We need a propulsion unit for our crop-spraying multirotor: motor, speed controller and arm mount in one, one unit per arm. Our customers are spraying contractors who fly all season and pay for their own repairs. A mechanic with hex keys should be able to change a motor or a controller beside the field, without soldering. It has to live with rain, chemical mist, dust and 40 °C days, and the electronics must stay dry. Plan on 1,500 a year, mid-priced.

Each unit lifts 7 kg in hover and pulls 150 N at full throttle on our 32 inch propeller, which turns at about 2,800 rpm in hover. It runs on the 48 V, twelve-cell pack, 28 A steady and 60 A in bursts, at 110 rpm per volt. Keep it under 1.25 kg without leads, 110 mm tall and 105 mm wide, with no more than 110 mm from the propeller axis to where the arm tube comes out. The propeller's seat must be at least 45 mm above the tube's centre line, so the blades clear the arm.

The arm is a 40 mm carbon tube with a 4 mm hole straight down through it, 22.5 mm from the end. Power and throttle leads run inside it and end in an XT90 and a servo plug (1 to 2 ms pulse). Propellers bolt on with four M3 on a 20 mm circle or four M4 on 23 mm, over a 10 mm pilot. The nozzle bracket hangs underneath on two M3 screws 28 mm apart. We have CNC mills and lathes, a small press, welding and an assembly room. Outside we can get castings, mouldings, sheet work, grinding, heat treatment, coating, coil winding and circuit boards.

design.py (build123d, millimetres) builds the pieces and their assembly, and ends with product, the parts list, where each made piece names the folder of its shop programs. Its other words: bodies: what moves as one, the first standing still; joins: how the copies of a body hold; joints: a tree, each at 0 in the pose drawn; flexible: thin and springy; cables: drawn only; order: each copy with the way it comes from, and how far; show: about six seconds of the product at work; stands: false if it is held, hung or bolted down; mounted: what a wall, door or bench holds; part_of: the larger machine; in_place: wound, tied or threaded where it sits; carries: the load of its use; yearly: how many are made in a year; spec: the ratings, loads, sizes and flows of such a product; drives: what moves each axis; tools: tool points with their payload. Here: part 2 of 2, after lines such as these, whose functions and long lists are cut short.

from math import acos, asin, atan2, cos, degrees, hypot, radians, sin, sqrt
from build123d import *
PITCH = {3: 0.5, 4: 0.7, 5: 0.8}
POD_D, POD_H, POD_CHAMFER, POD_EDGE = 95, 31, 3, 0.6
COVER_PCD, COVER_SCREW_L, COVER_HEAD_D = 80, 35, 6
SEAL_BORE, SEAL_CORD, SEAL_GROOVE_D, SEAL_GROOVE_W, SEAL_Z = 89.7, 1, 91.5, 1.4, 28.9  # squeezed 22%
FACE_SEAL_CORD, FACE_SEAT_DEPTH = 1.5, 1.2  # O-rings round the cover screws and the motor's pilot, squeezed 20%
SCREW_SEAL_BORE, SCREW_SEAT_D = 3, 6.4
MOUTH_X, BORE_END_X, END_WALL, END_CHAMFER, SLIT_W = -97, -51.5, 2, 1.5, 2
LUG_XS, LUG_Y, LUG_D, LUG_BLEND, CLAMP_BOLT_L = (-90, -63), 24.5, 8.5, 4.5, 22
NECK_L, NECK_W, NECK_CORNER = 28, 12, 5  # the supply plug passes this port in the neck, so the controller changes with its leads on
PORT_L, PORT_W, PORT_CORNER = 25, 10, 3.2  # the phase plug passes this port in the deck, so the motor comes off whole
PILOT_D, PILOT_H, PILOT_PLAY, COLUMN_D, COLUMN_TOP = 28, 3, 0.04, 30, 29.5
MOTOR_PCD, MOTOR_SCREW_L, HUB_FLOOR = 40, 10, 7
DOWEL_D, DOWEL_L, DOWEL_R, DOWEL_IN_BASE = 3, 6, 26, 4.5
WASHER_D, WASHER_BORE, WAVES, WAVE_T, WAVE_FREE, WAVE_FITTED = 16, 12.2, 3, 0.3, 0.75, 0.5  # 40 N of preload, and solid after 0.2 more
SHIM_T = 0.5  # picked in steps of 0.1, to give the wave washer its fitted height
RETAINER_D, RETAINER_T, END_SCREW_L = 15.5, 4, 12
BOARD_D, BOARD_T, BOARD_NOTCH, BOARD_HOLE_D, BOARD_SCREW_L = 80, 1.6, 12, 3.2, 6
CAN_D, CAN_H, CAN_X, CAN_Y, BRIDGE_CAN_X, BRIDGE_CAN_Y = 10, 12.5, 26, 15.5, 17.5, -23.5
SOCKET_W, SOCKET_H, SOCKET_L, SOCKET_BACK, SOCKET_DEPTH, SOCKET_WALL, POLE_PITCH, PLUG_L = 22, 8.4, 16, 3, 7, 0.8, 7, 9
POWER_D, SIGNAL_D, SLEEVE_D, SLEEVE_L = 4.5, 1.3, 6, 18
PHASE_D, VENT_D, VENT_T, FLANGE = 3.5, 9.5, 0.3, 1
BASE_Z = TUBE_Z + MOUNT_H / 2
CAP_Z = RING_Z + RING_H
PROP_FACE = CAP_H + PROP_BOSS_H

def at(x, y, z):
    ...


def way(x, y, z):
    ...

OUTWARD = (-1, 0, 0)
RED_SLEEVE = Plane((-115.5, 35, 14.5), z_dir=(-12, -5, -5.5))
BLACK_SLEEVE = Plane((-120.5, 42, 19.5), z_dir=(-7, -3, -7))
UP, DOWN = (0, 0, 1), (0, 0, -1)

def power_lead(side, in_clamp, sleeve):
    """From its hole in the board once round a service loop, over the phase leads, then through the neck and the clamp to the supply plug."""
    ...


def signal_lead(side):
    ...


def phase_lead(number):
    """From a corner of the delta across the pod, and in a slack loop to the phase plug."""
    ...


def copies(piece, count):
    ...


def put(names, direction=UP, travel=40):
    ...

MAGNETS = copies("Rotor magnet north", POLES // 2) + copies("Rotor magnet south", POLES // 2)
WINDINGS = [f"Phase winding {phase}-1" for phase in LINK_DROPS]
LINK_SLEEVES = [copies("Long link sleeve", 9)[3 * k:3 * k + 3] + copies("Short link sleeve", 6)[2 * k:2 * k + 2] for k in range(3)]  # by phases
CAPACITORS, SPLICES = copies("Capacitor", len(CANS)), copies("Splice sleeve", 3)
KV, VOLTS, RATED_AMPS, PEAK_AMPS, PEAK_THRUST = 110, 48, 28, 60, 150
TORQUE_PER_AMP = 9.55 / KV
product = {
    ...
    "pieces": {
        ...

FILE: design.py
        "Balancing putty": {"bought": "balancing putty, two-part epoxy resin", "material": "resin", "finish": "#2f6fd0 plastic", "grams": 0.08},
        "Bearing outer ring": {"bought": "BEARING 6901"},  # the sealed kind with C3 play, 2RS
        "Bearing inner ring": {"bought": "BEARING 6901"},
        "Wave washer": {"bought": f"wave spring washer {WASHER_BORE} x {WASHER_D} x {WAVE_T}, three waves, 40 N at {WAVE_FITTED}", "material": "stainless spring steel 301",
                        "finish": "stainless steel", "grams": 0.2, "flexible": True},
        "Shim": {"bought": f"shim washer {WASHER_BORE} x {WASHER_D} x {SHIM_T}", "material": "brass C260", "finish": "brass", "grams": 0.35},
        # Every screw is set with thread locker; the clamp bolts take 1.2 N m and the end screw 3 N m.
        "End screw": {"bought": f"ISO7380 M5x{END_SCREW_L}"},
        "Motor screw": {"bought": f"ISO4762 M4x{MOTOR_SCREW_L}", "finish": "stainless steel"},
        "Clamp bolt": {"bought": f"ISO4762 M4x{CLAMP_BOLT_L}", "finish": "stainless steel"},
        "Cover screw": {"bought": f"countersunk socket screw DIN 7991 M3 x {COVER_SCREW_L}, A2", "material": "stainless steel 304", "finish": "stainless steel", "grams": 2,
                        "threads": [{"male": True, "d": 3, "pitch": PITCH[3], "from": [0, 0, -2], "to": [0, 0, -COVER_SCREW_L]}]},
        "Board screw": {"bought": f"ISO7380 M3x{BOARD_SCREW_L}"},
        "Dowel": {"bought": f"ISO2338 {DOWEL_D}x{DOWEL_L}"},
        "O-ring": {"bought": f"ORING {SEAL_BORE}x{SEAL_CORD}"},
        "Boss O-ring": {"bought": f"ORING {SCREW_SEAL_BORE}x{FACE_SEAL_CORD}"},
        "Pilot O-ring": {"bought": f"ORING {PILOT_D}x{FACE_SEAL_CORD}"},
        "Sealing washer": {"bought": "bonded sealing washer M4, 4.5 x 7 x 1, with NBR lip", "material": "stainless steel 304", "finish": "stainless steel", "grams": 0.15},
        "Neck grommet": {"bought": f"oblong cable grommet for a {NECK_L} x {NECK_W} hole, four leads", "material": "silicone", "finish": "black rubber", "grams": 4.3},
        "Cable tie": {"bought": "cable tie 2.5 x 100, trimmed", "material": "PA6", "finish": "black plastic", "grams": 0.15},
        "Deck grommet": {"bought": f"oblong cable grommet for a {PORT_L} x {PORT_W} hole, three leads", "material": "silicone", "finish": "black rubber", "grams": 1.4},
        "Vent membrane": {"bought": "self-adhesive vent patch 9.5 mm, polyester backed", "material": "PET", "finish": "black plastic", "grams": 0.05},
        # Each loses 1.5 W at 28 A and 4.5 W at 60 A: through 7 K/W of filler from its drain's copper, and 19 K/W from its back.
        "Transistor": {"bought": "MOSFET IPT015N10N5, 100 V 300 A, TOLL, 1.5 W loss", "finish": "black plastic", "grams": 0.8},
        "Gap filler": {"bought": "two-part silicone resin, insulating thermal gap filler of 3 W/mK", "material": "silicone", "finish": "#7fa6c9 rubber", "grams": 8},
        # Together they bear 21 A; the bridge draws 14 A of ripple in hover and 18 A in a climb. Each is bedded in silicone on the board.
        "Capacitor": {"bought": f"solid polymer capacitor 220 uF 63 V, {CAN_D} x {CAN_H}, 3.5 A ripple", "finish": "#b9bcc2 plastic", "grams": 1.6},
        "Phase socket": {"bought": "keyed 3-pole board socket MR60, right angle, 30 A, 60 A peak", "finish": "yellow plastic", "grams": 5},
        "Phase plug": {"bought": "keyed 3-pole cable plug MR60, 30 A, 60 A peak", "finish": "yellow plastic", "grams": 5},
        "Supply plug": {"bought": "plug XT90 to the aircraft's 48 V battery, 45 A, 90 A peak", "finish": "yellow plastic", "grams": 8},
        "Signal plug": {"bought": "servo plug, 3-way, 2.54 mm", "finish": "black plastic", "grams": 0.4},
        "Red sleeve": {"bought": "heat-shrink sleeve 6 x 18, red", "finish": "#f8606c rubber", "grams": 0.3},
        "Black sleeve": {"bought": "heat-shrink sleeve 6 x 18, black", "finish": "black rubber", "grams": 0.3},
    },
    "bodies": {
        "stator": ["Arm mount-1"],
        "rotor": ["Rotor cap-1", "Rotor ring-1", "Shaft-1", "Shim-1", "Wave washer-1", "Retaining washer-1", "End screw-1", "Balancing putty-1",
                  *copies("Bearing inner ring", 2), *MAGNETS],
    },
    "joins": [
        *[[ring, "Motor base-1", kind] for ring in copies("Bearing outer ring", 2) for kind in ("press", "glue")],  # pressed in wet with retaining compound
        ["Dowel-1", "Motor base-1", "press"],
        ["Neck grommet-1", "Arm mount-1", "snap"],
        ["Stator core-1", "Motor base-1", "glue"],  # over the seat's whole length
        *[[winding, "Stator core-1", "glue"] for winding in WINDINGS],  # by the dip varnish, which also sets the sleeved links
        *[[splice, f"Phase winding {phase}-1", "glue"] for splice, corner in zip(SPLICES, ("AB", "CA", "BC")) for phase in corner],  # by their lining
        ["Shaft-1", "Rotor cap-1", "press"],
        *[["Rotor cap-1", "Rotor ring-1", kind] for kind in ("press", "glue")],  # on spigot and teeth, wet with retaining compound
        *[[magnet, seat, "glue"] for magnet in MAGNETS for seat in ("Rotor ring-1", "Rotor cap-1")],  # toughened epoxy, on the back and in the notch
        ["Balancing putty-1", "Rotor cap-1", "glue"],
        *[[part, "Controller board-1", "solder"] for part in (*copies("Transistor", 6), *CAPACITORS, "Phase socket-1")],
        ["Phase plug-1", "Phase socket-1", "press"],  # held by its sprung contacts, and pulled by hand
        ["Gap filler-1", "Pod-1", "glue"],  # it cures in place
        ["Vent membrane-1", "Pod-1", "glue"],
    ],
    "joints": [{"name": "rotor", "type": "hinge", "on": "stator", "moves": "rotor", "at": at(0, 0, BASE_Z + COLUMN_TOP / 2), "axis": way(*UP)}],
    "drives": [{"joint": "rotor", "by": ["Stator core-1", MAGNETS[0]], "rated": round(RATED_AMPS * TORQUE_PER_AMP, 1),
                "peak": round(PEAK_AMPS * TORQUE_PER_AMP, 1), "speed": KV * VOLTS * 6, "brake": False}],
    "tools": [{"on": "Rotor cap-1", "at": at(0, 0, CAP_Z + PROP_FACE), "payload_kg": 7}],  # the propeller's thrust in hover, not a mass on the cap
    # Rails: 48 V, 60 A peak, from the aircraft's 12-cell battery through the XT90 plug and the 12 AWG leads to J1;
    #   12 V, 0.1 A, from the converter U5, for the gate drivers; 3.3 V, 40 mA, from U6, for the processor U4 and the current amplifier U7.
    # Motor: half bridges Q1 to Q6, driven by U1 to U3, through the socket J3, the phase plug and three 14 AWG leads to the corners of the delta:
    #   the starts of B and C, the start of A with the end of C, and the ends of A and B.
    # Sensors, all on the board: bus and phase voltages (the rotor's angle comes from these), current by Kelvin taps on both shunts, and a thermistor by the bridge.
    # Throttle and stop: a pulse of 1 to 2 ms on the thin pair to J2, isolated by the opto-coupler U8; without it U4 turns the bridge off.
    #   The white lead brings the pulse to J2.1, and the grey one is its return from J2.2. There is no brake, encoder or fan motor.
    # Protection: shunts and thermistor let U4 limit current and heat, and a suppressor diode clips the bus; the battery and its fuse belong to the aircraft.
    # The firmware that commutates, limits and stops is not part of this design
    "cables": [
        {"d": POWER_D, "finish": "#f0382c rubber", "through": power_lead(1, [((-72, 5.5, 40), OUTWARD), ((MOUTH_X, 5.8, 40), (-1, 0, -0.05))], RED_SLEEVE)},
        {"d": POWER_D, "finish": "black rubber", "through": power_lead(-1, [((MOUTH_X, -6.3, 43), (-1, 0, 0.05)), ((-112, -4.5, 43.5), (-1, 0.25, 0))], BLACK_SLEEVE)},
        {"d": SIGNAL_D, "finish": "white rubber", "through": signal_lead(-1)},
        {"d": SIGNAL_D, "finish": "#8c827c rubber", "through": signal_lead(1)},
        *[{"d": PHASE_D, "finish": "black rubber", "through": phase_lead(k)} for k in range(3)],
    ],
    # The phase plug comes down through the deck's port on the motor's leads. The pod then hangs 45 below the mount on its service loops,
    # while the tie is drawn tight and the plug pushed home; supply and signal plugs go on their leads once these are threaded
    "order": [
        {"group": "wound core", "steps": [
            {"put": ["Stator core-1"]},
            *[step for winding, sleeves in zip(WINDINGS, LINK_SLEEVES) for step in ({"put": [winding], "in_place": "wound"}, {"put": sleeves, "in_place": "threaded"})],
            put(SPLICES, DOWN, 20)]},
        {"group": "bell", "steps": [
            {"put": ["Rotor cap-1"]}, put("Shaft-1", travel=50), put("Rotor ring-1", DOWN), put(MAGNETS, DOWN, 20),
            # The cured bell is spun on the balancing machine, and trimmed to G6.3 at 5,280 rpm: 3 g mm.
            {"put": ["Balancing putty-1"], "in_place": "poured"}, put("Shim-1", DOWN), put("Wave washer-1", DOWN)]},
        {"group": "motor", "steps": [
            {"put": ["Motor base-1"]}, put("Dowel-1", DOWN), put(["Bearing outer ring-1", "Bearing inner ring-1"], DOWN),
            put(["Bearing outer ring-2", "Bearing inner ring-2"]), put("@wound core", travel=50), put("Deck grommet-1", DOWN, 20),
            put("@bell", travel=50), put("Retaining washer-1", DOWN), put("End screw-1", DOWN)]},
        {"group": "controller", "steps": [{"put": ["Controller board-1"]}, put(copies("Transistor", 6), DOWN), put(CAPACITORS), put("Phase socket-1")]},
        {"group": "pod", "steps": [
            {"put": ["Pod-1"]}, put("Vent membrane-1"), put("@controller"), put(copies("Board screw", 4)),
            {"put": ["Gap filler-1"], "in_place": "poured"},  # dispensed on the plinth, and spread by the board as it is screwed down
            put("O-ring-1"), put(copies("Boss O-ring", 4)),
            {"put": ["Phase plug-1"], "path": [list(Vector(way(0, -1, 0)) * SOCKET_DEPTH), list(Vector(way(*UP)) * POD_H)]}]},
        {"put": ["Arm mount-1"]}, put("Neck grommet-1", OUTWARD, 60), put("Pilot O-ring-1"),
        put("@motor"), put(copies("Sealing washer", 4), DOWN), put(copies("Motor screw", 4), DOWN), put("Cable tie-1", DOWN),
        put("@pod", DOWN, 45), put(copies("Cover screw", 4), DOWN), put(copies("Clamp bolt", 4)),
        {"put": ["Red sleeve-1", "Black sleeve-1", "Supply plug-1", "Signal plug-1"], "from": [0, 0, 1], "travel": 20},
    ],
    "show": [{"move": {"rotor": 90}, "seconds": 1}, {"move": {"rotor": 450}, "seconds": 1.2, "steady": True},
             {"move": {"rotor": 2250}, "seconds": 2.8, "steady": True}, {"move": {"rotor": 2520}, "seconds": 1, "steady": True}],
    "carries": [{"on": ["Rotor cap-1"], "newtons": PEAK_THRUST, "way": way(*UP)}],
    "stands": False,
    "mounted": ["Arm mount-1"],  # clamped on the aircraft's arm tube
    "spec": {"grams": 1070, "volts": VOLTS, "watts": VOLTS * RATED_AMPS, "mates": [["Rotor cap-1", "PCD 20"], ["Rotor cap-1", "PCD 23"]],
             "loads": [{"on": "Rotor cap-1", "newtons": PEAK_THRUST, "way": way(*UP), "at": at(0, 0, CAP_Z + PROP_FACE)},
                       {"joint": "rotor", "newton_metres": round(PEAK_AMPS * TORQUE_PER_AMP, 1)}]},
}
